We keep getting asked for a way to move a robot arm between machines, so I want our own enclosed floor track: a seventh axis that carries the arm and is run by the arm's own controller. Figure on 60 a year, built to order, at about €15,000 each to make. The customers are machine shops with hot chips and coolant drips about. Keep those off the guides over the whole travel. They run two shifts and nobody will grease it by hand between planned stops.

It needs 2 m of stroke, 1 m/s and 2 m/s², with 500 kg on it (arm, base, tool and dress pack), and it should come back to a point within ±0.1 mm. The arm pushes its base with up to 4 kN and tilts it with 7 kN m in work, and twice that in an emergency stop. If it runs into either end at full speed, nothing may break. The arm's base takes four M16 on 260 mm along the track by 460 across, plus two 12 mm pins 440 apart across, and it should sit 0.9 to 1.15 m off the floor. The arm brings two cables of its own, up to 22 mm thick, that must run through uncut. The controller's spare axis gives 400 V three-phase for a 2 kW drive, and there's 24 V as well.

Space is tight: 3.5 m long, 1.25 m wide, and nothing on the track above 1.5 m. Keep it under a tonne without the arm, so that an ordinary forklift or crane can place it. Expect concrete floors up to 15 mm out over the length. It will stand inside the cell's fence.

The designer's answer:

## What the arm does to the track

The moving mass is 500 kg of arm plus an estimated 245 kg of carriage, drive and chain, so 745 kg. Acceleration takes 745 × 2 = 1,490 N before friction and rotor inertia.

The tilt is the harder case. 7 kN m from 4 kN means a push 1.75 m above the seat, about 2.1 m above the guides. With rails 320 mm apart and two blocks on each, a sideways push loads a block with 4 × 2.1 / (2 × 0.32) = 13 kN, plus 1.8 kN of weight. A diagonal emergency stop brings this to 37 kN.

## Choosing the layout

| Choice | Taken | Alternative | Why it loses |
|---|---|---|---|
| Frame | Two tubes 350 × 100 × 5, 68 kg/m together | One tube 400 × 400 × 10 | About 120 kg/m, and each rail sits 40 mm inside the wall on unsupported skin |
| Enclosure | Fixed sheet cover, bridged by the carriage | Fabric bellows | Hot chips burn it and its folds hold coolant; it is a wear part |
| Drive | Rack and pinion | Ball screw, 40 mm diameter and lead | Needs 1,500 rpm; over 2.7 m it whirls at about 900 |
| | | Toothed belt | Even 0.1 % stretch over 2 m is 2 mm |
| Motor | Upright, on a right-angle gearbox | In line, pointing sideways | 345 mm of motor behind a 150 mm gearbox makes the track about 1,340 wide |
| Platform | Ribbed iron casting | Solid steel plate 715 × 650 × 60 | 219 kg for that piece alone |

## Getting the load round a closed cover

The cover is 454 wide and its edges hang 136 down. On each rail a cast connecting block spans both guide blocks and reaches out under the cover's edge with a 5 mm gap. A 40 mm side plate rises from it to the top plate, which puts the arm's seat at 1,030.

The price is that the side plates stand 110 outside the rails, so every block also carries a roll moment. That calls for size 35 roller blocks (73 kN dynamic, 142 kN static), 358 apart and centred under the arm.

The rail pads are as wide as the beams and welded into both corners, which leads the load into the webs. The beam itself works lightly. Taking the 56 kN that a sideways emergency stop puts on one rail, at the middle of a 670 span, bending is 9.4 kN m over 346 cm³, or 27 MPa.

## Driving it from a 2 kW axis

The pinion has 30 teeth of module 2 and moves 200 mm a turn. At ratio 10, 3,000 rpm gives exactly 1 m/s.

- Rated force: 6.4 × 10 × 0.9 / 0.0318 = 1,800 N. An estimated duty average is 1,150 N.
- Peak force: 19 N m gives 5,370 N, taken as 5,300. The gearbox then sees 171 N m and is rated for 230.
- Lost motion: 0.06 in the mesh, plus 4 arcmin at 31.8 mm radius = 0.037, together 0.097 mm.

The rack's teeth point down, so chips fall out of them. Its back bears against a milled shoulder. The drive plate hangs on a draw screw and is bolted through slots, which set the mesh.

## Stopping at the ends

Software limits act first. Overtravel switches then cut the torque 40 mm before the buffers. From full speed the buffers stop the carriage, not the brake.

The carriage brings ½ × 745 × 1² = 373 J, about 480 J with the estimated rotor inertia. A rated push over the 45 mm stroke adds 81 J. Each pair of buffers takes 700 J. A tenon under each stop block passes the 25 kN into a groove, so the two M12 only hold the block down.

## Standing on a poor floor

Ten feet stand on two M24 studs each, with levelling nuts. The frame is set so that the lowest spot keeps 32 mm of free thread and higher spots have less. The studs bend to and fro under the arm, so their threads are rolled after tempering. M20 would see an estimated ±70 MPa against a fatigue limit of 76; M24 sees 70 × (20/24)² = 49 or less under the same loads, but being stiffer it draws more bending from the foot plates, which must be worked out before release. Twenty M16 resin anchors fasten the floor plates. They sit 62 mm outside the studs, so their pull in an emergency stop, with that leverage, is still to be calculated. The end plates have holes for lifting eyes; a short end cover comes off to reach the nuts behind the near ones.

## Cables and oil

A closed chain, 122 × 90 with radius 175, lies in a tray beside the frame. It carries the motor, encoder, earth and lubricator leads, and two free 22 mm ways take the arm's cables uncut. The track's own plug-in leads end in sealed couplers at the far end. A 24 V lubricator with 250 cm³ feeds the four guide blocks and a felt pinion that oils the rack.

## Making sixty a year

€15,000 and 60 a year carry foundry patterns but no press tools. Sheet is therefore laser cut and folded, and the frame is milled only on its pads.

| Pieces | Material | Process | What it asks of the shape |
|---|---|---|---|
| Beams | S355 | Sawn tube, welded | Stock section |
| Cross tubes | S235 | Sawn tube, welded | Vent holes for welding |
| Caps, ribs, ties, tray splice, small pads, foot, floor and end plates | S235 | Laser cut | Flat blanks |
| Rail and rack pads | S235 | Flat bar, milled after welding | Open seats and shoulders |
| Stop pads | S355 | Flat bar, milled after welding | A straight groove |
| Covers, posts, bows, trays, arms, panel, brackets, flags, guard, skirts, housing | S235 | Laser, fold | 2, 3 and 6 mm gauges, bend reliefs |
| Connecting blocks, top plate | Ductile iron | Sand cast, milled | 1.5° draft; 12 mm deck on ribs |
| Side plates, stop blocks | S355 | Flame cut, milled | Flat profiles |
| Drive plate | S235 | Laser, milled | One seat for the gearbox |
| Zero post; zero holder, pinion retainer | C45 | Sawn bar; turned | Bar sizes |

Rails, blocks, rack, pinion, gearbox, motor, buffers, chain, sensors and lubricator are bought.

## Building and servicing it

1. Weld the frame, relieve the stress, mill the seats, paint.
2. Level it on its feet; fit rails, stops, rack, sensors and end plates.
3. Fit the carriage sides, then the covers, then the top plate.
4. Hang the drive, set the mesh, add skirts, motor and housing.
5. Fit tray, chain, lubricator and cables; anchor and set the zero.

After repairs, a peg through the carriage into a fixed slotted post restores the zero. The oil cartridge unscrews from below with nothing taken off.

## Check against the brief

- **Stroke and speed:** met, 2,000 mm plus 50 overrun at each end, and 1 m/s with no reserve.
- **Acceleration with 500 kg:** met; the ramps need an estimated 1,970 N of the 5,300 N peak. The arm's full 4 kN push along the track on top of a full ramp exceeds the peak, with 5,970 N. Keeping the tool clear of the work doesn't rule this out, as the arm's own motion pushes too. The buyer has yet to say how hard it pushes while the track moves; if it is more than 3.3 kN in a full ramp and programs may not limit it, motor and gearing must change.
- **±0.1 mm:** to be tested; lost motion alone is ±0.049.
- **Arm loads in work:** to be tested. The studs are the weak spot, at an estimated ±49 MPa before their added stiffness is counted. Along the track the drive can hold 4 kN only briefly, as it is rated for 1,800 N.
- **Emergency stop:** missed, and to be tested with the changes. With the roll moments, the guide blocks' static safety falls to an estimated 1.05 in the worst diagonal stop. The guides must grow, to size 45 or more, until they have the static safety their maker asks under shock, usually at least 2; the seat may rise 120 mm for them and the track widen by 130, as cover and connecting blocks must widen too. The brake holds 12 × 10 / 0.0318 = 3.8 kN, so an 8 kN push along the track can shift the carriage. A spring-applied rail clamp must add at least 8 − 3.8 = 4.2 kN, which also holds the arm's push in work at standstill. It must open on 24 V, as the brief offers no air, and be made to brake from 1 m/s, since the stop may catch the carriage moving.
- **Full-speed end impact:** missed at peak motor force, otherwise to be tested. The buffers take the energy, about 560 of 700 J, but a pair may push with up to 50 kN, or 67 m/s² on 745 kg, and the arm's tilt on the guides and the rotor's jolt on the gearbox under that are still open. At peak motor force it would be about 720 J, so this relies on the overtravel switches. Longer, softer buffers must take that too, plus 5.3 J for each millimetre of added stroke, with a force that guides and gearbox stand; the track may grow for them, but the 380 mm left must also hold the plugs on the sockets and their cables' bends.
- **Chips and drips off the guides:** missed. The cover runs on to the near end plate; if it ended under the parked carriage, the last 81 mm of rail would lie open when the carriage is away. But along the sides 89 mm stay open between the cover's edges and the beams' tops, so the cover stops what falls but not chips thrown sideways. The rack lies outside the cover and relies on its downward teeth. Steel sheets with wire brushes must close the sides round the passing connecting blocks, which must leave the bristles more than the present 5 mm to lie down in; the brushes' wear, and whether broken wires reach the rails, are to be tested.
- **No hand greasing:** to be tested; the refill interval is open, and the life of guides, rack and gearbox over two shifts is to be worked out.
- **Arm's base and cables:** met, with the given pattern at 1,030 mm and two 22 mm ways. Whether the cables may flex at the chain's 175 mm, 8 times their thickness, is to be asked of the arm's maker; if not, the chain needs a larger radius.
- **Supply:** met, 400 V, 2 kW and 24 V; what the rail clamp draws from the 24 V is to be checked. Whether the arm's controller can run this motor and read its encoder is open; if not, the motor must be one that it can.
- **Size:** met, 3,120 long over the sockets, 1,120 wide, 1,358 high. The motor housing stands 328 above the arm's seat, so a keep-out zone there is set in the arm's controller together with the zero.
- **Mass:** met by estimate as drawn, open with the changes: the pieces as drawn add up to about 878 kg; 10 % more would still pass. The changes asked for here must fit into the 122 kg that are left, or into 34 if the estimate is 10 % low, and must be added up before release.
- **Floor 15 mm out:** met, within 32 mm of thread.
- **€15,000:** not costed; this must be done, changes included, before release. Stock tube, folded sheet, milling on pads only and bought drive parts serve it.

The model that follows doesn't yet have the changes asked for above. Guides, clamp, buffers and chip protection must be in before we release it for building, as the brushes need room at the new connecting blocks.

design.py (build123d, millimetres) builds the pieces and their assembly, and ends with product, the parts list, where each made piece names the folder of its shop programs. Part 1 of 4:

FILE: design.py
"""Enclosed floor track: the seventh axis of a robot arm. x runs along the track, the drive is at -y, the cable chain at +y."""

from functools import cache
from itertools import accumulate, pairwise
from math import acos, asin, atan, cos, degrees, pi, radians, sin, sqrt, tan
from typing import NamedTuple

from build123d import *


# ---------------------------------------------------------------- shop standards
THIN, MEDIUM, THICK = 2, 3, 6  # sheet gauges; the inside radius of a bend is one thickness
PITCH = {5: 0.8, 6: 1, 8: 1.25, 10: 1.5, 12: 1.75, 16: 2, 20: 2.5, 24: 3}  # ISO 261 coarse
FINE = 1.5  # pitch of sockets and sensor barrels
CLEAR = {5: 5.5, 6: 6.6, 8: 9, 10: 11, 12: 13.5, 16: 18, 20: 22, 24: 26}  # ISO 273 clearance holes
ROOMY = 8  # hole for an M6 in a folded cover
CAP_BORE = {5: 10, 6: 11, 8: 15, 10: 18}  # counterbores for ISO 4762
LEAD_IN = 0.5
CORNER_EASE = 1  # chamfer on what sits in the corner of a milled shoulder
DOWEL_D, DOWEL_L, DOWEL_GRIP = 10, 30, 0.03  # a hole that holds its dowel is reamed that much under size
CLINCH_HOLE, CLINCH_SHANK, CLINCH_BODY = 8.7, 0.9, (11, 4)  # self-clinching nut M6

# ---------------------------------------------------------------- welded frame
LENGTH = 3000
BEAM_W, BEAM_H, BEAM_Y, BEAM_Z = 100, 350, 160, 470
TUBE_WALL, TUBE_R = 5, 10
BEAM_TOP, BEAM_BOTTOM, FLANK = BEAM_Z + BEAM_H / 2, BEAM_Z - BEAM_H / 2, BEAM_Y + BEAM_W / 2
BETWEEN = 2 * BEAM_Y - BEAM_W
CAP_T, CAP_WINDOW, VENT_D = 15, (60, 150), 8
BEAM_L = LENGTH - 2 * CAP_T
FOOT_FIRST, FOOT_PITCH = -1408, 670
FOOT_XS = [FOOT_FIRST + FOOT_PITCH * k for k in range(5)]
CROSS_W, CROSS_H, CROSS_L = 140, 180, 2 * (FLANK - MEDIUM)
RIB_H, RIB_WINDOW = 300, (130, 210)
TIE_W, TIE_T, TIE_TOP = 110, THICK, BEAM_TOP - TUBE_R

# ---------------------------------------------------------------- feet
STUD_Y, STUD_PITCH, STUD_D, STUD_L, JACK_L = 238, 80, 24, 250, 100
FOOT_T, FOOT_OUT, FOOT_IN = 20, 24, 105  # reach on each side of the studs
FOOT_WINDOW, FOOT_WINDOW_IN = (85, 40, 10), 65  # length, width and corner radius; its middle from the studs
FOOT_TOP = BEAM_BOTTOM - CROSS_H
FLOOR_L, FLOOR_W, FLOOR_T, FLOOR_R = 208, 104, 20, 6
ANCHOR_PITCH, ANCHOR_OUT = 170, 62

# ---------------------------------------------------------------- end plates
END_W, END_T, END_BOTTOM, END_TOP = 470, 10, 195, 878
END_SCREW_PITCH = (60, 200)
LIFT_Y, LIFT_Z = 180, 792  # holes for M24 lifting eyes with a nut behind, plugged in service
PLUG_THREAD, PLUG_L, PLUG_D, PLUG_H = 26, 16, 31, 4  # DIN 908

# ---------------------------------------------------------------- travel and guides: profile rail 35, long flanged roller blocks, ISO 12090-1
STROKE, OVERRUN, TO_BUFFER = 2000, 50, 5
TRAVEL = (TO_BUFFER - STROKE - 2 * OVERRUN, TO_BUFFER)
CAR_X, ARM_X = 1185, -44  # the middle of the side plates, and the arm's axis from there
GUIDE_X, BLOCK_PITCH = CAR_X + ARM_X, 358  # the arm stands amid the four guide blocks
BLOCK_XS = (GUIDE_X - BLOCK_PITCH / 2, GUIDE_X + BLOCK_PITCH / 2)
RAIL_L, RAIL_W, RAIL_H, RAIL_WAIST, RAIL_PITCH = 2690, 34, 30, 24, 80
RAIL_HEAD = (14, 12)
RAIL_X = GUIDE_X + sum(TRAVEL) / 2
RAIL_SCREW_XS = [RAIL_PITCH * (k - 16.5) for k in range(34)]
GUIDE_H, GUIDE_GAP, GUIDE_W, GUIDE_BODY, GUIDE_FLANGE = 48, 6.5, 100, 70, 13
GUIDE_L, GUIDE_STEEL, GUIDE_HOLES, NIPPLE_Z = 151.5, 106.5, (62, 82), 38
PAD_L, PAD_PITCH = 796, 10 * RAIL_PITCH  # three lengths to a rail, within the mill's travel
PAD_BAR, PAD_H, PAD_SEAT, PAD_SHOULDER = 20, 16, 12, 10  # heights as welded on, at the shoulder and under the rail; the shoulder's width
RAIL_Z = BEAM_TOP + PAD_SEAT
GUIDE_TOP = RAIL_Z + GUIDE_H
BLOCK_L, BLOCK_IN, BLOCK_STEP, BLOCK_HEAD, BLOCK_OUT = 510, 52, GUIDE_W / 2, 53, 135  # connecting block: length; across from the rail's middle
BLOCK_UP, BLOCK_DOWN, BLOCK_LEDGE = 70, 6, 24  # from the guide block's top
NOSE_L, BLOCK_GATE = 70, (190, 89, 20)  # the noses that meet the buffers; the gate between the guide blocks: length, reach, radius
APRON_IN, APRON_DOWN = 95, 60  # the drive's connecting block reaches further down along its outer face
BLOCK_R = 12  # the largest corner-rounding cutter
BUFFER_D, BUFFER_L, BUFFER_STUD, BUFFER_UP = 70, 70, 20, 75
STOP_T, STOP_H, STOP_BASE, STOP_TOE = 25, 110, 25, 24  # the toe reaches from the buffer's seat, and stays outside its stroke of 45
STOP_SCREW, STOP_PAD_L = (-12, 32), 198
TENON_XS, TENON_H, TENON_PLAY = (3, 13), 4, 0.2  # across the stop's sole
STOP_DX = (STROKE + BLOCK_L) / 2 + OVERRUN + BUFFER_L

# ---------------------------------------------------------------- rack and pinion: DIN 867 profile, 200 mm a turn
MODULE, HELIX, PRESSURE, BACKLASH = 2, 19.528, 20, 0.06
PINION_TEETH, FELT_TEETH = 30, 18
TOOTH_PITCH = pi * MODULE / cos(radians(HELIX))
PINION_R, FELT_R = (teeth * TOOTH_PITCH / 2 / pi for teeth in (PINION_TEETH, FELT_TEETH))
RACK_L, RACK_W, RACK_H, RACK_X, RACK_CHAMFER = 2880, 24, 24, 53, 2
RACK_SCREW_PITCH, RACK_SCREW_Z, RACK_DOWEL = 90, 8, (6, 32)
RACK_SCREW_XS = [RACK_SCREW_PITCH * (k - 15.5) for k in range(32)]
RACK_PAD_W, RACK_PAD_H, RACK_PAD_TOP = 28, 28, 625  # its lower edge stays 2 above the pinion's tips
RACK_PAD_L = RACK_L / 4  # four lengths, within the mill's travel
RACK_PAD_XS = [RACK_X + RACK_PAD_L * (k - 1.5) for k in range(4)]
RACK_PAD_BAR, RACK_SEAT, RACK_SHOULDER = 32, 20, 10  # widths as welded on and behind the rack; the shoulder's height
RACK_Y, RACK_BACK = -(FLANK + RACK_SEAT + RACK_W / 2), RACK_PAD_TOP - RACK_SHOULDER
PITCH_LINE = RACK_BACK - RACK_H + MODULE
DRIVE_X, DRIVE_Z = 936, PITCH_LINE - PINION_R
PINION_FACE, PINION_L, PINION_HUB = 26, 59, 52
RETAINER_D, RETAINER_T = 44, 11
FELT_DX, FELT_FACE, FELT_BORE, FELT_AF = 85, 22, 12, 19

# ---------------------------------------------------------------- covers
COVER_W, COVER_TOP, COVER_EDGE = 454, 870, 136
SEAM_X, SEAM_GAP, BOW_PITCH, LAST_BOW = -341, 2, 579, 1330
BOW_FLANGE, BOW_MIDDLE, BOW_ROW, BOW_WEB, BOW_TAB, BOW_RELIEF = 60, 33, 15, 56, 104, 9
BOW_W, BOW_TOP = COVER_W - 2 * THIN, COVER_TOP - THIN
BOW_XS = [BOW_MIDDLE - LENGTH / 2, *(SEAM_X + BOW_PITCH * k for k in (-1, 0, 1, 2)), LAST_BOW]
COVER_SCREW_Y, COVER_SCREW_DOWN = 82, (38, 90)
BOW_SCREW_DOWN, BOW_POST_Y, BOW_END_Y = 30, 50, 85
POST_W, POST_DEEP, POST_H, POST_SCREW = 144, 53, 220, (28, 40)
GUSSET_FOOT, GUSSET_TIP, GUSSET_TOE, GUSSET_H = 72, 22, 30, 174  # a post's cheeks: reach below and on top; heights of the toe and in all
SHORT_COVER = (SEAM_GAP - LENGTH / 2, SEAM_X - SEAM_GAP / 2)
LONG_COVER = (SEAM_X + SEAM_GAP / 2, LAST_BOW - SEAM_GAP / 2)
END_COVER = (LAST_BOW + SEAM_GAP / 2, LENGTH / 2 - SEAM_GAP)  # comes off alone, to reach the near buffers and the lifting eyes' nuts
SHORT_ROWS = [BOW_XS[0] - BOW_ROW, BOW_XS[1], SEAM_X - BOW_ROW]
LONG_ROWS = [SEAM_X + BOW_ROW, BOW_XS[3], BOW_XS[4], LAST_BOW - BOW_ROW]
END_ROWS = [LAST_BOW + BOW_ROW]

# ---------------------------------------------------------------- carriage; x from the middle of the side plates
TOP_X0, TOP_X1, TOP_W, TOP_T, TOP_Z = -487, 228, 650, 60, 1030
NOTCH_W, NOTCH_L, NOTCH_THROUGH, NOTCH_DEEP = 100, 83, 27, 50
REBATE_W, REBATE_DEEP, REBATE_X1 = 31, 35, -75
CORNER_R = 10  # inside corners of notch and rebate
EDGE_BREAK = 0.5
DRAFT, CAST_STOCK, CAST_FILLET, POCKET_R = 1.5, 4, 4, 6  # sand castings
DECK_T, RIM_T, WEB_T, BOSS_D, ARM_BOSS = 12, 10, 10, 24, 40  # the top plate's ribbed underside
SEAT_XS, SEAT_IN = [(-211, -39), (81, TOP_X1)], 246  # solid over the side plates
SIDE_L, SIDE_T, SIDE_Y = 422, 40, 270
SIDE_FRAME, SIDE_WINDOW_R = 34, 25  # what stands round its two windows
SIDE_Z = GUIDE_TOP + BLOCK_LEDGE
SIDE_H = TOP_Z - TOP_T - SIDE_Z
ROW_IN, ROW_OUT = 260, 280
ZIGZAG = [(197, ROW_OUT), (173, ROW_IN), (149, ROW_OUT), (125, ROW_IN)]
OVER_DRIVE = [(-107, ROW_OUT), (-79, ROW_OUT)]
TOP_DOWEL = (ZIGZAG[0][0], ROW_IN)
LEDGE_PITCH = 52
LEDGE_SCREW_XS = [LEDGE_PITCH * (k - 3.5) for k in range(8)]
LEDGE_DOWEL_XS = (-3 * LEDGE_PITCH, 3 * LEDGE_PITCH)
DOWEL_SLOT = (2, DOWEL_D + 0.04)  # the second dowel stands in a slot: its travel and width
ARM_PITCH = (260, 460)
ARM_PIN, ARM_PIN_PITCH = (12, 24), 440  # two holes H7 for the round and the diamond pin of the arm's base
DRESS_HOLES = (36, 42, -68, 213)  # pitches and middle of four threads for a cable bracket
ARM_REAR = [(-471, 126), (-438, 162)]
ARM_PAD, ARM_PAD_T, ARM_PAD_AT, ARM_PAD_SCREWS = 126, 15, (-340, 115), [(10, 47), (47, 10)]
SKIRT_BOTTOM, SKIRT_SCREW_Z, SKIRT_SCREW_XS = 675, 982, [-415, -137, 141]
NEAR_SKIRT = dict(x0=TOP_X0, top=993, back=86)
FAR_SKIRT = dict(x0=-275, top=1005, back=64)
GROMMET_HOLE, GROMMET_BORE, GROMMET_D, GROMMET_LIP, GROMMET_Z = 40, 32, 48, 2.2, 868

# ---------------------------------------------------------------- drive; x and z from the pinion's axis
PLATE_T = 25
PLATE_Y = -(BEAM_Y + BLOCK_OUT + PLATE_T)
PLATE_SHOULDER, PLATE_TOP = 166, 404
PLATE_OUTLINE = [(-134, -239), (134, -239), (134, 0), (184, 0), (184, 50), (225, 84), (225, PLATE_SHOULDER), (-32, PLATE_SHOULDER),
                 (-32, PLATE_TOP), (-80, PLATE_TOP), (-80, PLATE_SHOULDER), (-134, 140)]
DRIVE_BOLT_XS, DRIVE_BOLT_Z = [CAR_X - LEDGE_PITCH * k for k in range(1, 6)], 690  # between the ledge's screws
PLATE_SLOTS = [(x - DRIVE_X, DRIVE_BOLT_Z - round(DRIVE_Z)) for x in DRIVE_BOLT_XS]
SLOT_PLAY, SLOT_HEAD, PLATE_R, DRAW_DX = 4, (26, 13), 8, -56
PLATE_WINDOW, PLATE_WINDOW_Z = (190, 120, 20), -155
SPIGOT_D, SPIGOT_FIT = 110, 0.03
GEAR_SQUARE, GEAR_FLANGE, GEAR_SPIGOT, GEAR_BOLTS = 115, 12, 22, 92  # frame 115: bolt circle 130
GEAR_BACK, GEAR_UP, GEAR_NECK, GEAR_ADAPTER = 192, 240, 100, 40
SHAFT_D, SHAFT_L, SHAFT_SHOULDER, SHAFT_COLLAR = 32, 58, 32, 40
PINION_KEY, MOTOR_KEY = (10, 8, 50, 5, 0.6), (8, 7, 40, 4, 0.3)  # DIN 6885 A: width, height, length, depth in the shaft, chamfer
KEY_ROOM, KEYWAY_W, KEYWAY_R = 0.3, PINION_KEY[0] + 0.02, 0.5
MOTOR_SQUARE, MOTOR_FLANGE, MOTOR_L, MOTOR_BOLTS = 130, 12, 300, 102.5  # frame 130: bolt circle 145
MOTOR_SHAFT_D, MOTOR_SHAFT_L, MOTOR_SPIGOT, MOTOR_CORNER = 24, 50, 4, 24
ENCODER_D, ENCODER_L, ROTOR_D, ROTOR_Z = 96, 45, 70, (30, 200)
SOCKET_DX, SOCKET_OUT, SOCKET_Z = 22, 88, 225  # the motor's two angled M23 sockets

# ---------------------------------------------------------------- motor housing; y from the drive plate, z from its own bottom
HOUSING_W, HOUSING_DEEP, HOUSING_H, HOUSING_Z = 204, 272, 1036, 322
HOUSING_ROOF, HOUSING_BEVEL, HOUSING_SILL, HOUSING_RIM = 163, (90, 212), 348, 47
HOUSING_FLANGE, HOUSING_SCREW_OUT, HOUSING_SCREW_ZS = 32, 19, [38, 181, 324]
VENT_SLOT, VENT_SLOT_ZS = (160, 100), [715, 941]

# ---------------------------------------------------------------- cable chain and tray
LINK_PITCH, LINK_W, LINK_H, CHAIN_R = 100, 122, 90, 175
LINK_BEND = 2 * degrees(asin(LINK_PITCH / 2 / CHAIN_R))  # from stop to stop
LINK_PLATE, LINK_LID, LINK_PIN, LINK_PLAY, LINK_WAIST = 5, 3, 24, 0.2, 8
CHAIN_Y, TRAY_Z = 441, 226
TAIL_AT, HEAD_AT = Vector(-1265, CHAIN_Y, TRAY_Z + LINK_H / 2), Vector(968, CHAIN_Y, 973)  # the pivots of the fixed and the moving end
RESTING_LINKS, MOVING_LINKS = 11, 22  # those that never leave the tray, and the others
LIFT_AT = TAIL_AT + Vector(RESTING_LINKS * LINK_PITCH, 0, 0)
SHOULDER_R, SHOULDER_TURN = 220, 75  # the loop is two tight arcs with a flat one between them
BACK_R = ((HEAD_AT.Z - TAIL_AT.Z) / 2 - SHOULDER_R) / cos(radians(SHOULDER_TURN)) + SHOULDER_R
LOOP_ARCS = [(SHOULDER_R, SHOULDER_TURN), (BACK_R, 180 - 2 * SHOULDER_TURN), (SHOULDER_R, SHOULDER_TURN)]
LOOP_RUNS = list(accumulate((radius * radians(turn) for radius, turn in LOOP_ARCS), initial=0))


def link_runs(headings):
    return [LINK_PITCH * Vector(cos(radians(heading)), 0, sin(radians(heading))) for heading in headings]


def chain_bends(back):
    """The bend at each moving pivot with the carriage that far back. The links lie along the loop, and the pivots that are off their stops share what their polygon leaves over."""
    span = HEAD_AT - LIFT_AT - Vector(back, 0, 0)
    lying = (MOVING_LINKS * LINK_PITCH - LOOP_RUNS[-1] + span.X) / 2
    headings = [sum(max(0, min(turn, degrees(((k + 0.5) * LINK_PITCH - lying - run) / radius))) for (radius, turn), run in zip(LOOP_ARCS, LOOP_RUNS)) for k in range(MOVING_LINKS)]
    bends = [after - before for before, after in pairwise([0, *headings, 180])]
    for step in (0.2, 0.3, 0.5, 1, 1, 1):
        arms = list(accumulate(link_runs(accumulate(bends[:-1]))[::-1], initial=Vector()))[::-1]
        miss = arms[0] - span + Vector(0, sum(bends) - 180, 0)
        rates = [Vector(-radians(arm.Z), 1, radians(arm.X)) for arm in arms]
        frees = [bend * (LINK_BEND - bend) for bend in bends]
        a, b, c = (sum((rate * free * tuple(rate)[i] for rate, free in zip(rates, frees)), Vector()) for i in range(3))
        share = (b.cross(c) * miss.X + c.cross(a) * miss.Y + a.cross(b) * miss.Z) / a.dot(b.cross(c))
        bends = [bend - step * free * rate.dot(share) for rate, free, bend in zip(rates, frees, bends)]
    return bends


BENDS = chain_bends(0)[:-1]  # the last pivot is the moving end's
HEADINGS = list(accumulate([0] * RESTING_LINKS + BENDS))
PIVOTS = [*accumulate(link_runs(HEADINGS[:-1]), initial=TAIL_AT), HEAD_AT]
HEAD_BACK, HEAD_UP, HEAD_DOWN, END_FLOOR, HEAD_EXIT = 56, 58, 78, 15, -25  # the chain's moving end, from its pivot
HEAD_BEND = 15  # how far the last link may dip
HEAD_SCREWS = [(x, y) for x in (5, 32) for y in (-42, 42)]
TAIL_L = 184
TAIL_SCREWS = [(x, y) for x in (-150, -70) for y in (-42, 42)]
BRACKET_X, BRACKET_W, BRACKET_Y0, BRACKET_WEB_Y, BRACKET_Y1 = 845, 114, 179, 367, 520
BRACKET_SCREWS = [(x, y) for x in (-34, 0, 34) for y in (195, 232)]
SHELF_Z = PIVOTS[-1].Z - HEAD_DOWN
TRAY_X0, TRAY_X1, TRAY_W, TRAY_WALL, TRAY_LIP, TRAY_FLARE, TRAY_TONGUE = -1575, 1320, LINK_W + 2 * MEDIUM, 120, 42, 30, 35
ARM_XS = [-1170, -545, -45, 500, 1070]  # their gussets leave the drill a way down to every anchor
TRAY_SEAM = ARM_XS[2]  # here two butt on the middle arm
ARM_WEB_X, ARM_SHELF_X, ARM_FLANGE_X, ARM_SHELF_YS, ARM_FLANGE_ZS = -44, 35, 2, (160, 282), (94, 214)
ARM_GUSSET = [(282, -42), (100, -56), (12, 94), (12, 214), (40, 214), (140, -6), (282, -6)]  # from the beam's pad and the shelf's underside
ARM_SCREW_X, ARM_SCREW_ZS, ARM_STUDS, ARM_SEAT = -18, (325, 415), [(-18, -35), (18, 35)], (30, 120, 10)
ARM_WAY, ARM_WAY_PITCH, ARM_WAY_UP = 22, 36, 24  # two free ways for the robot arm's own cables, which enter over the connector panel
SPLICE_L, SPLICE_W, SPLICE_AT, SPLICE_HOLE_XS = 120, 44, (1347, 478), (-45, -20, 40)

# ---------------------------------------------------------------- sensors, zero post and guard
FLAG_Z, SENSE_GAP = 518, 5
LIMIT_XS, LIMIT_Y, LIMIT_BOX, LIMIT_SCREW_PITCH = (FOOT_XS[0], FOOT_XS[-1]), -291, (85, 62, 30), 64
LIMIT_Z = FLAG_Z - SENSE_GAP - LIMIT_BOX[2]
LIMIT_LEG, LEG_SCREW_DOWN, LEG_SCREW_PITCH = 60, 40, 40
LIMIT_SETTING = 20  # slots set each sensor to switch 10 past the end of the stroke
NEAR_FLAG, NEAR_FLAG_UP, NEAR_FLAG_X = (72, 192, 78), 172, CAR_X + 1.5 * LEDGE_PITCH  # width, leg, foot; the foot passes over the home sensor too
FAR_FLAG, FAR_FLAG_X, FAR_FLAG_UP, FAR_FLAG_XS = (230, 50, 30), 763, 32, (51, 103)
HOME_X, HOME_Y, HOME_D, HOME_L = 280, -239, 50, 30
HOME_NECK, HOME_NUT = 20, (18, 24, 4)  # length of its threaded neck; thread, flats and height of the nut
HOME_FACE, HOME_RANGE = 18, 8  # its active face is shielded: it sees the near flag, but not the pinion, the far flag or the beam
HOME_BRACKET, HOME_SCREW_PITCH = (40, 55, 45), 22
HOME_TOP = FLAG_Z - SENSE_GAP
HOME_BRACKET_Z = HOME_TOP - HOME_L
PASS_GAP = 5
PASS_Z = GUIDE_TOP - BLOCK_DOWN - PASS_GAP
ZERO_D, ZERO_UP, ZERO_LIP, ZERO_SCREW_PITCH = 56, 16, 26, 30  # the zero post's round holder: over the rack pad, and down in front of the rack
ZERO_LEDGE, ZERO_GAP, ZERO_SEAT, ZERO_PLAY = 8, 2, (4, 4), 0.04  # its ledge on the pad's face, its gap to the rack, depth and corner radius of the post's seat
ZERO_POST_Y, ZERO_POST_Z = -222, RACK_PAD_TOP + ZERO_UP - ZERO_SEAT[0]
ZERO_POST = (20, 12, PASS_Z - ZERO_POST_Z)
PEG_D, PEG_PLAY, PEG_UP, PEG_SLOT = 8, 0.04, 43, 2
PEG_X = CAR_X + 3 * LEDGE_PITCH  # the peg goes in under the near skirt
ON_PAD_Y = -(FLANK + RACK_PAD_W / 2)
GUARD_X, GUARD_L, GUARD_W, GUARD_H = RACK_PAD_XS[0], RACK_PAD_L, 24, PASS_Z - RACK_PAD_TOP
GUARD_PITCH, GUARD_COUNT, GUARD_SLOT, GUARD_SLOT_Z = 20, 32, (42, 10), 39
GUARD_SCREW_XS, GUARD_ACCESS = (-290, 0, 290), 10

# ---------------------------------------------------------------- wiring and lubrication
LANES = {"lubricator": (-44, 5), "earth": (-35, 5), "encoder": (0, 8), "power": (42, 12)}  # place across the chain, diameter
PANEL_X, PANEL_Y0, PANEL_Y1, PANEL_FOOT, PANEL_UP = -1590, 250, 500, 70, 56
PANEL_SCREW_X, PANEL_SCREW_YS, EARTH_Y = -1545, (389, 485), CHAIN_Y + LANES["earth"][0]
SENSOR_SOCKET_YS = (268, 304, 340)
SOCKET_YS = {"lubricator": 394, "encoder": 433, "power": 479}
M23_SOCKET_YS, M12_SOCKET_YS = [SOCKET_YS["power"], SOCKET_YS["encoder"]], [*SENSOR_SOCKET_YS, SOCKET_YS["lubricator"]]
LEAD_Z, PANEL_SOCKET_Z = TRAY_Z + LINK_H / 2, 258
M23_SOCKET, M12_SOCKET = (23, 25, 28, 60), (12, 16, 20, 45)  # mating thread, thread through the panel, diameter and length of the back shell
M23_NUT, M12_NUT = (25, 30, 5), (16, 20, 5)  # thread, flats, height
M23_PLUG, M12_PLUG, MATE_L = (23, 28, 75), (12, 20, 50), 10  # thread, diameter, length; length of the mated thread
CLAMP_AT, CLAMP_SIZE, CLAMP_LANE = (DRIVE_X - CAR_X, 130), (56, 20, 24), 16
EARTH_AT, LUG_L, LUG_T, EARTH_WASHER = (-195, 90), 24, 1, (6.4, 11, 0.7)  # DIN 6798 A
CLIP_SIZE, CLIP_LANE, SILL_Z = (12, 30, 24), 15, BEAM_Z - RIB_WINDOW[1] / 2  # on the sill of each rib's window
EARTH_PAD, EARTH_PAD_AT, EARTH_PAD_PITCH, BOND_Y = (70, 30, 12), (-1420, 440), 40, 362
LEAD_CLAMP, LEAD_PITCH, LEAD_ASIDE, HOME_ASIDE, LEAD_D = (44, 16, 30), 16, 130, 50, 5
ARM_CLAMP_SIZE, ARM_CLAMPS_AT = (68, 24, 40), [(-450, 270), (-450, 118)]  # under the top plate, from the chain bracket to the notch
LUBE_AT, LUBE_BODY, LUBE_TANK = (-355, 285), (116, 68, 40), (64, 150)  # under the top plate's open corner, on the chain's side
LUBE_SCREWS, LUBE_SOCKET, LUBE_OUTLET_XS, LUBE_PORT_Z = [(-45, -18), (45, -18)], (45, 14), (-24, -12, 0, 12, 24), -10
HOSE_D, NIPPLE_D, NIPPLE_L = 4, 8, 10
HOSE_CLIP, HOSE_CLIP_UP = (28, 10, 7), 70
HOSE_RUNS_AT = {-1: (-68, 182), 1: (-68, 214)}  # clips under the top plate for each side's two hoses
FELT_HOSE_DX, FELT_HOSE_YS, FELT_HOSE_UP, FELT_HOSE_TURN = -64, (60, -200), 220, (20, 68)  # clips under the top plate and on the drive plate

UP, DOWN, EAST, WEST, NORTH, SOUTH = (0, 0, 1), (0, 0, -1), (1, 0, 0), (-1, 0, 0), (0, 1, 0), (0, -1, 0)
SIDES = (-1, 1)
ON = (Align.CENTER, Align.CENTER, Align.MIN)
UNDER = (Align.CENTER, Align.CENTER, Align.MAX)


# ================================================================ features
class Holes(NamedTuple):
    """A pattern of like holes: their mouths, the way they run, and how they are finished."""

    spots: list
    along: tuple
    d: float
    depth: float
    kind: str = "plain"  # or tapped, reamed
    blind: bool = False
    head: tuple = ()  # counterbore: diameter, depth
    sink: float = 0  # diameter of a 90 degree countersink
    fine: float = 0  # pitch, if not coarse

    @property
    def pitch(self):
        return self.fine or PITCH[self.d]

    @property
    def drill(self):
        return {"plain": lambda: self.d, "tapped": lambda: round(self.d - self.pitch, 1), "reamed": lambda: round(self.d - 0.2, 1)}[self.kind]()

    @property
    def drilled(self):
        """Depth of the drill's full diameter."""
        return self.depth + (3 * self.pitch if self.kind == "tapped" else 2) * self.blind


def facing(spot, way):
    """The place at spot whose z points that way."""
    return Plane(spot, z_dir=way).location


def pair(pitch):
    return (-pitch / 2, pitch / 2)


def grid(pitch_x, pitch_y, x=0, y=0):
    return [(x + i * pitch_x / 2, y + j * pitch_y / 2) for i in SIDES for j in SIDES]


def at_z(spots, z):
    return [(x, y, z) for x, y in spots]


def both_sides(spots):
    return [(x, side * y) for side in SIDES for x, y in spots]


def both_ends(spots):
    return [(end * x, y) for end in SIDES for x, y in spots]


def rod(spot, way, d, length, mode=Mode.ADD):
    with Locations(facing(spot, way)):
        Cylinder(d / 2, length, align=ON, mode=mode)


def block(xs, ys, zs, mode=Mode.ADD):
    with Locations((min(xs), min(ys), min(zs))):
        Box(*(abs(b - a) for a, b in (xs, ys, zs)), align=Align.MIN, mode=mode)


def drill(*patterns):
    """Cuts hole patterns into the part that is being built."""
    for holes in patterns:
        with Locations(*(facing(spot, holes.along) for spot in holes.spots)):
            Cylinder(holes.d / 2, holes.depth, align=ON, mode=Mode.SUBTRACT)
            if holes.blind:
                Cylinder(holes.drill / 2, holes.drilled, align=ON, mode=Mode.SUBTRACT)
            if holes.head:
                Cylinder(holes.head[0] / 2, holes.head[1], align=ON, mode=Mode.SUBTRACT)
            if holes.sink:
                Cone(holes.sink / 2, holes.d / 2, (holes.sink - holes.d) / 2, align=ON, mode=Mode.SUBTRACT)


def folded(plane, t, *corners):
    """The section of a folded sheet whose middle runs through the corners."""
    with BuildSketch(plane) as section:
        with BuildLine():
            FilletPolyline(*corners, radius=1.5 * t)
        trace(line_width=t)
    return section.sketch


def box_tube(plane, w, h):
    with BuildSketch(plane) as section:
        RectangleRounded(w, h, TUBE_R)
        RectangleRounded(w - 2 * TUBE_WALL, h - 2 * TUBE_WALL, TUBE_R - TUBE_WALL, mode=Mode.SUBTRACT)
    return section.sketch


def angle_bracket(width, leg, foot, t, holes):
    """Its heel lies along x; the leg rises along z and the foot runs along y."""
    with BuildPart() as bracket:
        extrude(folded(Plane.YZ, t, (t / 2, leg), (t / 2, t / 2), (foot, t / 2)), amount=width / 2, both=True)
        drill(*holes)
    return bracket.part


# ================================================================ welded frame
STOP_SCREWS = both_sides(both_ends([(STOP_DX + STOP_SCREW[0], STOP_SCREW[1])]))
RAIL_SCREWS = [(x, 0) for x in RAIL_SCREW_XS]
UNDER_PAD_HOLES = [Holes([(RAIL_X + x, y, BEAM_H / 2) for x, y in spots], DOWN, d, TUBE_WALL, "tapped") for spots, d in ((RAIL_SCREWS, 8), (STOP_SCREWS, 12))]
LIMIT_SCREWS = [(x + dx, LIMIT_Z - LEG_SCREW_DOWN) for x in LIMIT_XS for dx in pair(LEG_SCREW_PITCH)]
HOME_SCREWS = [(HOME_X + dx, HOME_BRACKET_Z - LEG_SCREW_DOWN) for dx in pair(HOME_SCREW_PITCH)]
LEAD_XS = {-1: [LIMIT_XS[0] + LEAD_ASIDE, HOME_X - HOME_ASIDE, LIMIT_XS[1] + LEAD_ASIDE], 1: [LIMIT_XS[0] + LEAD_ASIDE + LEAD_PITCH]}  # where leads pass under each beam
UNDER_BEAM_HOLES = {side: Holes([(x + LEAD_PITCH / 2, 0, -BEAM_H / 2) for x in LEAD_XS[side]], UP, 5, TUBE_WALL, "tapped") for side in SIDES}
DRIVE_BEAM_HOLES = [*UNDER_PAD_HOLES, UNDER_BEAM_HOLES[-1], Holes([(x, -BEAM_W / 2, z - BEAM_Z) for x, z in LIMIT_SCREWS + HOME_SCREWS], NORTH, 5, TUBE_WALL, "tapped"),
                    Holes([(RACK_PAD_XS[2], -BEAM_W / 2, RACK_BACK - RACK_SCREW_Z - BEAM_Z)], NORTH, RACK_DOWEL[0] - DOWEL_GRIP, TUBE_WALL, "reamed")]
TRAY_BEAM_HOLES = [*UNDER_PAD_HOLES, UNDER_BEAM_HOLES[1],
                   Holes([(x + ARM_SCREW_X, BEAM_W / 2, z - BEAM_Z) for x in ARM_XS for z in ARM_SCREW_ZS], SOUTH, 8, TUBE_WALL, "tapped"),
                   Holes([(EARTH_PAD_AT[0] + x, BEAM_W / 2, EARTH_PAD_AT[1] - BEAM_Z) for x in pair(EARTH_PAD_PITCH)], SOUTH, 6, TUBE_WALL, "tapped")]


def beam(holes):
    with BuildPart() as tube:
        extrude(box_tube(Plane.YZ, BEAM_W, BEAM_H), amount=BEAM_L / 2, both=True)
        drill(*holes)
    return tube.part


def make_drive_beam():
    return beam(DRIVE_BEAM_HOLES)


def make_tray_beam():
    return beam(TRAY_BEAM_HOLES)


BEAM_CAP_HOLES = [Holes(at_z(grid(*END_SCREW_PITCH), CAP_T), DOWN, 12, CAP_T, "tapped")]


def make_beam_cap():
    with BuildPart() as cap:
        with BuildSketch():
            RectangleRounded(BEAM_W, BEAM_H, TUBE_R)
            RectangleRounded(*CAP_WINDOW, TUBE_R, mode=Mode.SUBTRACT)  # vents the tube in the furnace and lets swarf out; the end plate shuts it
        extrude(amount=CAP_T)
        drill(*BEAM_CAP_HOLES)
    return cap.part


CROSS_TUBE_HOLES = [Holes([(0, 0, -CROSS_H / 2)], UP, VENT_D, TUBE_WALL)]


def make_cross_tube():
    with BuildPart() as tube:
        extrude(box_tube(Plane.XZ, CROSS_W, CROSS_H), amount=CROSS_L / 2, both=True)
        drill(*CROSS_TUBE_HOLES)
    return tube.part


def make_cross_tube_cap():
    with BuildPart() as cap:
        with BuildSketch():
            RectangleRounded(CROSS_W, CROSS_H, TUBE_R)
        extrude(amount=MEDIUM)
    return cap.part


def make_cross_rib():
    with BuildPart() as rib:
        with BuildSketch():
            Rectangle(BETWEEN, RIB_H)
            RectangleRounded(*RIB_WINDOW, 3 * TUBE_R, mode=Mode.SUBTRACT)
        extrude(amount=THICK)
    return rib.part


CROSS_TIE_HOLES = [Holes(at_z(both_sides([(0, POST_SCREW[1])]), TIE_T), DOWN, 6, TIE_T, "tapped")]


def make_cross_tie():
    with BuildPart() as tie:
        Box(TIE_W, BETWEEN, TIE_T, align=ON)
        drill(*CROSS_TIE_HOLES)
    return tie.part


STUDS = both_ends([(STUD_PITCH / 2, 0)])
FOOT_PLATE_HOLES = [Holes(at_z(STUDS, FOOT_T), DOWN, CLEAR[STUD_D], FOOT_T), Holes([(0, 0, FOOT_T)], DOWN, 20, FOOT_T, "tapped")]


def make_foot_plate():
    with BuildPart() as plate:
        block((-CROSS_W / 2, CROSS_W / 2), (-FOOT_IN, FOOT_OUT), (0, FOOT_T))
        with BuildSketch(), Locations((0, -FOOT_WINDOW_IN)):
            RectangleRounded(*FOOT_WINDOW)  # lightens the plate under the cross tube, between its welds
        extrude(amount=FOOT_T, mode=Mode.SUBTRACT)
        drill(*FOOT_PLATE_HOLES)
    return plate.part


RAIL_PAD_HOLES = [Holes([(x, 0, PAD_SEAT) for x in RAIL_SCREW_XS if abs(x) < PAD_L / 2], DOWN, 8, PAD_SEAT, "tapped")]


def make_rail_pad():
    """As wide as the beam, and welded into both its corners, so that the rail's load goes straight into the webs."""
    with BuildPart() as pad:
        Box(PAD_L, BEAM_W, PAD_SEAT, align=ON)
        block(pair(PAD_L), (RAIL_W / 2, RAIL_W / 2 + PAD_SHOULDER), (0, PAD_H))  # the shoulder that sets the rail straight
        drill(*RAIL_PAD_HOLES)
    return pad.part


STOP_PAD_HOLES = [Holes(at_z(both_sides([STOP_SCREW]), PAD_H), DOWN, 12, PAD_H, "tapped"),
                  Holes([(x - STOP_DX, 0, PAD_SEAT) for x in RAIL_SCREW_XS[-2:]], DOWN, 8, PAD_SEAT, "tapped")]
GROOVE_XS, GROOVE_DEEP = (TENON_XS[0] - TENON_PLAY, TENON_XS[1]), TENON_H + LEAD_IN


def make_stop_pad():
    """Its groove takes a buffer's blow from the stop's tenon into both webs of the beam; the rail ends on it."""
    with BuildPart() as pad:
        block((STOP_T - STOP_PAD_L, STOP_T), pair(BEAM_W), (0, PAD_SEAT))
        block((-STOP_TOE, STOP_T), pair(BEAM_W), (0, PAD_H))
        block(GROOVE_XS, pair(BEAM_W), (PAD_H - GROOVE_DEEP, PAD_H), Mode.SUBTRACT)
        drill(*STOP_PAD_HOLES)
    return pad.part


TRAY_ARM_PAD_HOLES = [Holes([(0, y, ARM_SEAT[2]) for y in pair(ARM_SCREW_ZS[1] - ARM_SCREW_ZS[0])], DOWN, 8, ARM_SEAT[2], "tapped")]
EARTH_PAD_HOLES = [Holes([(x, 0, EARTH_PAD[2]) for x in pair(EARTH_PAD_PITCH)], DOWN, 6, EARTH_PAD[2], "tapped")]


def tapped_pad(size, holes):
    with BuildPart() as pad:
        Box(*size, align=ON)
        drill(*holes)
    return pad.part


def make_tray_arm_pad():
    return tapped_pad(ARM_SEAT, TRAY_ARM_PAD_HOLES)


def make_earth_pad():  # its face is masked from the paint
    return tapped_pad(EARTH_PAD, EARTH_PAD_HOLES)


RACK_ROW = -RACK_SHOULDER - RACK_SCREW_Z
RACK_PAD_HOLES = [Holes([(x, -RACK_SEAT, RACK_ROW) for x in RACK_SCREW_XS if abs(x) < RACK_PAD_L / 2], NORTH, 6, 11, "tapped", True)]
GUARD_RACK_PAD_HOLES = [*RACK_PAD_HOLES, Holes([(x, -RACK_PAD_W / 2, 0) for x in GUARD_SCREW_XS], DOWN, 5, 9.5, "tapped", True)]
HOME_RACK_PAD_HOLES = [
    *RACK_PAD_HOLES,
    Holes([(HOME_X + x - RACK_PAD_XS[2], -RACK_PAD_W / 2, 0) for x in pair(ZERO_SCREW_PITCH)], DOWN, 5, 10.5, "tapped", True),
    Holes([(0, -RACK_SEAT, RACK_ROW)], NORTH, RACK_DOWEL[0] - DOWEL_GRIP, RACK_SEAT, "reamed"),  # the rack's one fixed point
]


def rack_pad(holes):
    with BuildPart() as pad:
        block(pair(RACK_PAD_L), (-RACK_SEAT, 0), (-RACK_PAD_H, 0))
        block(pair(RACK_PAD_L), (-RACK_PAD_W, 0), (-RACK_SHOULDER, 0))  # the shoulder takes the force that parts the teeth
        drill(*holes)
    return pad.part


def make_rack_pad():
    return rack_pad(RACK_PAD_HOLES)


def make_guard_rack_pad():
    return rack_pad(GUARD_RACK_PAD_HOLES)


def make_home_rack_pad():
    return rack_pad(HOME_RACK_PAD_HOLES)


# ================================================================ on the frame
FLOOR_PLATE_HOLES = [Holes(at_z(STUDS, FLOOR_T), DOWN, STUD_D, FLOOR_T, "tapped"),
                     Holes(at_z(both_ends([(ANCHOR_PITCH / 2, ANCHOR_OUT)]), FLOOR_T), DOWN, CLEAR[16], FLOOR_T)]  # for M16 resin anchors, set on site


def make_floor_plate():
    with BuildPart() as plate:
        with BuildSketch(), Locations((0, ANCHOR_OUT / 2)):
            RectangleRounded(FLOOR_L, FLOOR_W, FLOOR_R)
        extrude(amount=FLOOR_T)
        drill(*FLOOR_PLATE_HOLES)
    return plate.part


END_PLATE_HOLES = [
    Holes(at_z(both_ends(grid(*END_SCREW_PITCH, x=BEAM_Y)), END_T), DOWN, CLEAR[12], END_T, sink=26.9),  # ISO 10642
    Holes(at_z(both_ends([(LIFT_Y, LIFT_Z - BEAM_Z)]), END_T), DOWN, PLUG_THREAD, END_T, "tapped", fine=FINE),
    Holes(at_z(both_ends([(BOW_END_Y, BOW_TOP - BOW_SCREW_DOWN - BEAM_Z)]), END_T), DOWN, CLEAR[6], END_T),
]


def make_end_plate():
    with BuildPart() as plate:
        with BuildSketch(), Locations((0, (END_TOP + END_BOTTOM) / 2 - BEAM_Z)):
            RectangleRounded(END_W, END_TOP - END_BOTTOM, MEDIUM)
        extrude(amount=END_T)
        drill(*END_PLATE_HOLES)
    return plate.part


STOP_BLOCK_HOLES = [Holes(at_z(both_sides([STOP_SCREW]), STOP_BASE), DOWN, CLEAR[12], STOP_BASE), Holes([(0, 0, BUFFER_UP)], EAST, 12, STOP_T, "tapped")]


def stop_block_blank(stock):
    """The section with its toe, down to the tenon's tip, with that much stock there, on the toe and on the buffer's seat."""
    bottom = -TENON_H - stock
    with BuildPart() as stop:
        with BuildSketch(Plane.XZ):
            Polygon((-STOP_TOE, bottom), (STOP_T, bottom), (STOP_T, STOP_H), (-stock, STOP_H), (-stock, STOP_BASE + stock), (-STOP_TOE, STOP_BASE + stock), align=None)
        extrude(amount=BEAM_W / 2, both=True)
    return stop.part


def make_stop_block():
    with BuildPart() as stop:
        add(stop_block_blank(0))
        for sole in ((-STOP_TOE, TENON_XS[0]), (TENON_XS[1], STOP_T)):
            block(sole, pair(BEAM_W), (-TENON_H, 0), Mode.SUBTRACT)
        drill(*STOP_BLOCK_HOLES)
    return stop.part


RACK_HOLES = [Holes([(x, RACK_W / 2, RACK_SCREW_Z) for x in RACK_SCREW_XS], SOUTH, 7, RACK_W, head=(CAP_BORE[6], 7)),
              Holes([(RACK_PAD_XS[2] - RACK_X, RACK_W / 2, RACK_SCREW_Z)], SOUTH, RACK_DOWEL[0], RACK_W, "reamed")]


def make_rack():
    """Helical teeth on top; its ends follow the teeth and lie in gaps."""
    root, tip = (TOOTH_PITCH / 4 + rise * MODULE * tan(radians(PRESSURE)) / cos(radians(HELIX)) for rise in (-1.25, 1))
    floor, lean = RACK_H - 2.25 * MODULE, RACK_W * tan(radians(HELIX))
    tooth = [(root, floor), (tip, RACK_H), (TOOTH_PITCH - tip, RACK_H), (TOOTH_PITCH - root, floor)]
    half = round(RACK_L / TOOTH_PITCH / 2)
    teeth = [(k * TOOTH_PITCH + x, z) for k in range(-half, half) for x, z in tooth]
    with BuildPart() as rack:
        with BuildSketch(Plane.XZ.shift_origin((lean / 2, 0, 0)).offset(RACK_W / 2)):
            Polygon((-RACK_L / 2, floor), (-RACK_L / 2, 0), (RACK_L / 2, 0), (RACK_L / 2, floor), *teeth[::-1], align=None)
        extrude(amount=RACK_W / cos(radians(HELIX)), dir=Vector(-lean, RACK_W).normalized())
        chamfer(rack.edges().filter_by(Axis.X).group_by(Axis.Z)[0], RACK_CHAMFER)
        drill(*RACK_HOLES)
    return rack.part


POST_SCREW_UP = BOW_TOP - BOW_SCREW_DOWN - TIE_TOP
COVER_POST_HOLES = [Holes(at_z(both_sides([POST_SCREW]), MEDIUM), DOWN, ROOMY, MEDIUM),
                    Holes([(0, side * BOW_POST_Y, POST_SCREW_UP) for side in SIDES], EAST, ROOMY, MEDIUM)]


def make_cover_post():
    """An upright with its foot and two tapered gussets, folded from one blank."""
    mid, half = MEDIUM / 2, (POST_W - MEDIUM) / 2
    with BuildPart() as post:
        channel = folded(Plane.XY.offset(BOW_RELIEF), MEDIUM, (GUSSET_FOOT, -half), (mid, -half), (mid, half), (GUSSET_FOOT, half))
        extrude(channel, amount=GUSSET_H - BOW_RELIEF, dir=UP)
        with BuildSketch(Plane.XZ):
            Polygon((GUSSET_FOOT, GUSSET_TOE), (GUSSET_FOOT, GUSSET_H), (GUSSET_TIP, GUSSET_H), align=None)
        extrude(amount=POST_W / 2, both=True, mode=Mode.SUBTRACT)
        extrude(folded(Plane.XZ, MEDIUM, (mid, POST_H), (mid, mid), (POST_DEEP, mid)), amount=POST_W / 2 - BOW_RELIEF, both=True)
        drill(*COVER_POST_HOLES)
    return post.part


BOW_ROWS = [BOW_MIDDLE + k * BOW_ROW for k in (-1, 0, 1)]
COVER_BOW_HOLES = [
    Holes([(x, side * COVER_SCREW_Y, 0) for side in SIDES for x in BOW_ROWS], DOWN, CLINCH_HOLE, MEDIUM),
    *(Holes([(x, side * BOW_W / 2, THIN - down) for x in BOW_ROWS for down in COVER_SCREW_DOWN], (0, -side, 0), CLINCH_HOLE, MEDIUM) for side in SIDES),
    Holes([(0, side * y, -BOW_SCREW_DOWN) for side in SIDES for y in (BOW_POST_Y, BOW_END_Y)], EAST, CLINCH_HOLE, MEDIUM),
]


def make_cover_bow():
    """Carries the cover's top and both its edges; under the seam its flange is the joining strip."""
    mid, half = MEDIUM / 2, (BOW_W - MEDIUM) / 2
    with BuildPart() as bow:
        extrude(folded(Plane.XZ, MEDIUM, (mid, -BOW_WEB), (mid, -mid), (BOW_FLANGE, -mid)), amount=BOW_W / 2 - BOW_RELIEF, both=True)
        channel = folded(Plane.XY.offset(-BOW_WEB), MEDIUM, (BOW_FLANGE, -half), (mid, -half), (mid, half), (BOW_FLANGE, half))
        extrude(channel, amount=BOW_WEB - BOW_RELIEF, dir=UP)
        for side in SIDES:
            block((BOW_RELIEF, BOW_FLANGE), (side * (half - mid), side * (half + mid)), (-BOW_TAB, -BOW_WEB))
        drill(*COVER_BOW_HOLES)
    return bow.part


def cover_holes(rows, x0=0, top=0):
    """Two screws across the top at each bow; in each edge two at a panel's ends and one between."""
    edge = [(x, down) for x in rows for down in COVER_SCREW_DOWN if x in (rows[0], rows[-1]) or down == COVER_SCREW_DOWN[1]]
    return [Holes([(x - x0, side * COVER_SCREW_Y, top) for x in rows for side in SIDES], DOWN, ROOMY, THIN),
            *(Holes([(x - x0, side * COVER_W / 2, top - down) for x, down in edge], (0, -side, 0), ROOMY, THIN) for side in SIDES)]


def cover(ends, rows):
    half = (COVER_W - THIN) / 2
    with BuildPart() as panel:
        section = folded(Plane.YZ, THIN, (-half, -COVER_EDGE), (-half, -THIN / 2), (half, -THIN / 2), (half, -COVER_EDGE))
        extrude(section, amount=ends[1] - ends[0], dir=EAST)
        drill(*cover_holes(rows, ends[0]))
    return panel.part


def make_short_cover():
    return cover(SHORT_COVER, SHORT_ROWS)


def make_long_cover():
    return cover(LONG_COVER, LONG_ROWS)


def make_end_cover():
    return cover(END_COVER, END_ROWS)


TRAY_STUDS = [(arm + x, y) for arm in ARM_XS for x, y in ARM_STUDS]
SPLICE_SCREWS = [(SPLICE_AT[0] + x, SPLICE_AT[1]) for x in SPLICE_HOLE_XS[:2]]
PANEL_SCREWS = [(PANEL_SCREW_X, y) for y in (*PANEL_SCREW_YS, EARTH_Y)]
TRAY_SCREWS = [*SPLICE_SCREWS, *PANEL_SCREWS, *((PIVOTS[0].X + x, CHAIN_Y + y) for x, y in TAIL_SCREWS)]
FAR_TRAY_HOLES, NEAR_TRAY_HOLES = ([Holes([(x - x0, y, 0) for x, y in TRAY_STUDS if x0 < x < x1], DOWN, 6, THIN)] for x0, x1 in pairwise((TRAY_X0, TRAY_SEAM, TRAY_X1)))


def tray(x0, x1, tongue, stud_holes):
    half = (TRAY_W + THIN) / 2
    lip = (half + TRAY_LIP * sin(radians(TRAY_FLARE)), TRAY_WALL + TRAY_LIP * cos(radians(TRAY_FLARE)))
    with BuildPart() as trough:
        section = folded(Plane.YZ, THIN, (-lip[0], lip[1]), (-half, TRAY_WALL), (-half, -THIN / 2), (half, -THIN / 2), (half, TRAY_WALL), lip)
        extrude(section, amount=x1 - x0, dir=EAST)
        block((0, x1 - x0 + tongue), pair(TRAY_W - 4 * THIN), (-THIN, 0))
        drill(*stud_holes, Holes([(x - x0, y - CHAIN_Y, 0) for x, y in TRAY_SCREWS if x0 < x < x1 + tongue], DOWN, 7, THIN))
    return trough.part


def make_far_tray():
    return tray(TRAY_X0, TRAY_SEAM, 0, FAR_TRAY_HOLES)


def make_near_tray():
    return tray(TRAY_SEAM, TRAY_X1, TRAY_TONGUE, NEAR_TRAY_HOLES)


ARM_Z = TRAY_Z - THIN - THICK


def make_tray_arm():
    """An upright gusset with one flange on the beam's pad and one under the tray."""
    mid, lap = THICK / 2, 3 * THICK
    with BuildPart() as arm:
        with BuildSketch(Plane.YZ.offset(ARM_WEB_X)):
            Polygon(*ARM_GUSSET, align=None)
        extrude(amount=mid, both=True)
        flange = folded(Plane.XY.offset(ARM_FLANGE_ZS[0]), THICK, (ARM_FLANGE_X, mid), (ARM_WEB_X, mid), (ARM_WEB_X, lap))
        extrude(flange, amount=ARM_FLANGE_ZS[1] - ARM_FLANGE_ZS[0], dir=UP)
        shelf = folded(Plane.XZ.offset(-ARM_SHELF_YS[0]), THICK, (ARM_SHELF_X, mid), (ARM_WEB_X, mid), (ARM_WEB_X, THICK - lap))
        extrude(shelf, amount=ARM_SHELF_YS[1] - ARM_SHELF_YS[0], dir=NORTH)
        drill(Holes([(ARM_SCREW_X, 0, z - ARM_Z) for z in ARM_SCREW_ZS], NORTH, CLEAR[8], THICK),
              Holes([(x, CHAIN_Y - FLANK - ARM_SEAT[2] + y, 0) for x, y in ARM_STUDS], UP, 7.5, THICK))
    return arm.part

TRAY_SPLICE_HOLES = [Holes([(x, 0, THICK) for x in SPLICE_HOLE_XS], DOWN, 6, THICK, "tapped")]


def make_tray_splice():
    with BuildPart() as splice:
        with BuildSketch():
            RectangleRounded(SPLICE_L, SPLICE_W, MEDIUM)
        extrude(amount=THICK)
        drill(*TRAY_SPLICE_HOLES)
    return splice.part


PANEL_Y = (PANEL_Y0 + PANEL_Y1) / 2
CONNECTOR_PANEL_HOLES = [Holes([(PANEL_Y - y, x - PANEL_X, 0) for x, y in (*PANEL_SCREWS, (PANEL_SCREW_X, BOND_Y))], UP, 6, THICK, "tapped")]


def make_connector_panel():
    sockets = [Holes([(PANEL_Y - y, 0, PANEL_SOCKET_Z - ARM_Z) for y in ys], NORTH, nut[0] + 0.5, THICK) for ys, nut in ((M23_SOCKET_YS, M23_NUT), (M12_SOCKET_YS, M12_NUT))]
    return angle_bracket(PANEL_Y1 - PANEL_Y0, PANEL_UP + THICK, PANEL_FOOT, THICK, CONNECTOR_PANEL_HOLES + sockets)


def leg_holes(xs, up, d=7, t=MEDIUM):
    return Holes([(x, 0, up) for x in xs], NORTH, d, t)


LIMIT_OUT = -LIMIT_Y - FLANK
LIMIT_BRACKET_HOLES = [Holes([(x, LIMIT_OUT, 0) for x in pair(LIMIT_SCREW_PITCH)], UP, 5, THICK, "tapped")]


def make_limit_bracket():
    with BuildPart() as bracket:
        add(angle_bracket(LIMIT_BOX[0], LIMIT_LEG, LIMIT_OUT + LIMIT_BOX[1] / 2, THICK, [Holes([(0, LIMIT_OUT, 0)], UP, M12_PLUG[1] + 2, THICK), *LIMIT_BRACKET_HOLES]))
        with BuildSketch(Plane.XZ), Locations(*((x, LEG_SCREW_DOWN) for x in pair(LEG_SCREW_PITCH))):
            SlotCenterToCenter(LIMIT_SETTING, THICK)
        extrude(amount=-THICK, mode=Mode.SUBTRACT)
    return bracket.part


def make_home_bracket():
    return angle_bracket(*HOME_BRACKET, MEDIUM, [leg_holes(pair(HOME_SCREW_PITCH), LEG_SCREW_DOWN, 6), Holes([(0, -HOME_Y - FLANK, 0)], UP, HOME_NUT[0] + 0.5, MEDIUM)])


def make_near_flag():
    return angle_bracket(*NEAR_FLAG, THICK, [leg_holes(pair(LEDGE_PITCH), NEAR_FLAG_UP, t=THICK)])


def make_far_flag():
    return angle_bracket(*FAR_FLAG, MEDIUM, [leg_holes(FAR_FLAG_XS, FAR_FLAG_UP)])


GUARD_SCREWS = [(x, RACK_PAD_W / 2) for x in GUARD_SCREW_XS]


def make_slotted_guard():
    """A channel, open toward the rail, that keeps fingers from the far buffer and lets swarf out. Its origin lies under the middle of its face."""
    mid = THIN / 2
    with BuildPart() as guard:
        extrude(folded(Plane.YZ, THIN, (GUARD_W, mid), (mid, mid), (mid, GUARD_H - mid), (GUARD_W, GUARD_H - mid)), amount=GUARD_L / 2, both=True)
        with BuildSketch(Plane.XZ), Locations(*((GUARD_PITCH * (k + 1) - GUARD_L / 2, GUARD_SLOT_Z) for k in range(GUARD_COUNT))):
            SlotOverall(*GUARD_SLOT, rotation=90)
        extrude(amount=-THIN, mode=Mode.SUBTRACT)
        drill(Holes(at_z(GUARD_SCREWS, 0), UP, 6, THIN), Holes(at_z(GUARD_SCREWS, GUARD_H), DOWN, GUARD_ACCESS, THIN))
    return guard.part


POST_IN = ZERO_POST_Y - HOME_Y
ZERO_STEPS = [(-FLANK - RACK_PAD_W - HOME_Y, 0), (RACK_Y - RACK_W / 2 - ZERO_GAP - HOME_Y, -ZERO_LEDGE)]  # the corners that take the pad and clear the rack
ZERO_SEAT_Y = POST_IN - ZERO_POST[1] / 2 - ZERO_SEAT[1]
ZERO_HOLDER_HOLES = [Holes([(x, ON_PAD_Y - HOME_Y, ZERO_UP) for x in pair(ZERO_SCREW_PITCH)], DOWN, CLEAR[5], ZERO_UP),
                     Holes([(0, POST_IN, 0)], UP, CLEAR[5], ZERO_UP, head=(CAP_BORE[5], 5.5))]


def zero_holder_blank():
    with BuildPart() as blank:
        rod((0, 0, -ZERO_LIP), UP, ZERO_D, ZERO_LIP + ZERO_UP)
        chamfer(blank.edges().sort_by(Axis.Z)[-1], CORNER_EASE)
    return blank.part


def make_zero_holder():
    """Carries the zero post, and roofs the home sensor below it against falling swarf. Its origin is on its axis, level with the rack pad."""
    with BuildPart() as holder:
        add(zero_holder_blank())
        for y, z in ZERO_STEPS:
            block(pair(ZERO_D), (y, ZERO_D), (-ZERO_LIP, z), Mode.SUBTRACT)
        with BuildSketch(Plane.XY.offset(ZERO_UP)), Locations((0, ZERO_SEAT_Y)):
            RectangleRounded(ZERO_POST[0] + ZERO_PLAY, ZERO_D, ZERO_SEAT[1], align=(Align.CENTER, Align.MIN))
        extrude(amount=-ZERO_SEAT[0], mode=Mode.SUBTRACT)
        drill(*ZERO_HOLDER_HOLES)
    return holder.part


ZERO_POST_HOLES = [Holes([(0, 0, 0)], UP, 5, 11, "tapped", True)]
PEG_Z = RACK_PAD_TOP + PEG_UP - ZERO_POST_Z


def make_zero_post():
    """Its slot takes the zero peg that is put through the drive connecting block."""
    with BuildPart() as post:
        Box(*ZERO_POST, align=ON)
        with BuildSketch(Plane.XZ), Locations((0, PEG_Z)):
            SlotCenterToCenter(PEG_SLOT, PEG_D + PEG_PLAY, rotation=90)
        extrude(amount=ZERO_POST[1], both=True, mode=Mode.SUBTRACT)
        drill(*ZERO_POST_HOLES)
    return post.part


# ================================================================ carriage
LEDGE_Y = SIDE_Y - BEAM_Y
DOWEL_HOLE = DOWEL_L / 2 + 1
HOSE_Y = LEDGE_Y - SIDE_T / 2 - HOSE_D


def connecting_block_holes(side, down):
    """Three patterns from above, and the ledge's screws from below."""
    inner, outer = (both_sides(both_ends([(BLOCK_PITCH / 2 + x, GUIDE_HOLES[1] / 2)])) for x in pair(GUIDE_HOLES[0]))
    return [Holes(at_z(outer, BLOCK_UP), DOWN, CLEAR[10], BLOCK_UP, head=(CAP_BORE[10], 12)),
            Holes([(x - ARM_X, side * LEDGE_Y, BLOCK_LEDGE) for x in LEDGE_DOWEL_XS], DOWN, DOWEL_D - DOWEL_GRIP, DOWEL_HOLE, "reamed", True),
            Holes(at_z(inner, BLOCK_LEDGE), DOWN, CLEAR[10], BLOCK_LEDGE),
            Holes([(x - ARM_X, side * LEDGE_Y, -down) for x in LEDGE_SCREW_XS], UP, CLEAR[10], down + BLOCK_LEDGE, head=(CAP_BORE[10], down - BLOCK_DOWN + 11))]


def on_apron(xs, z):
    return [(x - GUIDE_X, -BLOCK_OUT, z - GUIDE_TOP) for x in xs]


CONNECTING_BLOCK_HOLES = connecting_block_holes(1, BLOCK_DOWN)
DRIVE_CONNECTING_BLOCK_HOLES = connecting_block_holes(-1, APRON_DOWN)
APRON_HOLES = [
    Holes(on_apron(DRIVE_BOLT_XS, DRIVE_BOLT_Z), NORTH, 12, 29, "tapped", True),
    Holes(on_apron([NEAR_FLAG_X + x for x in pair(LEDGE_PITCH)], FLAG_Z + NEAR_FLAG_UP), NORTH, 6, 16, "tapped", True),
    Holes(on_apron([PEG_X], RACK_PAD_TOP + PEG_UP), NORTH, PEG_D, BLOCK_OUT - APRON_IN, "reamed"),  # for the zero peg, a service tool: ISO 2338 8 h8 x 100
]


def block_gate():
    """Left as cast between the two guide blocks; the oil hoses pass here."""
    length, reach, radius = BLOCK_GATE
    with BuildPart() as gate:
        with BuildSketch(Plane.XY.offset(-BLOCK_DOWN - CAST_STOCK - CAST_FILLET)):
            RectangleRounded(length, 2 * reach, radius)
        extrude(amount=BLOCK_UP, taper=DRAFT)
    return gate.part
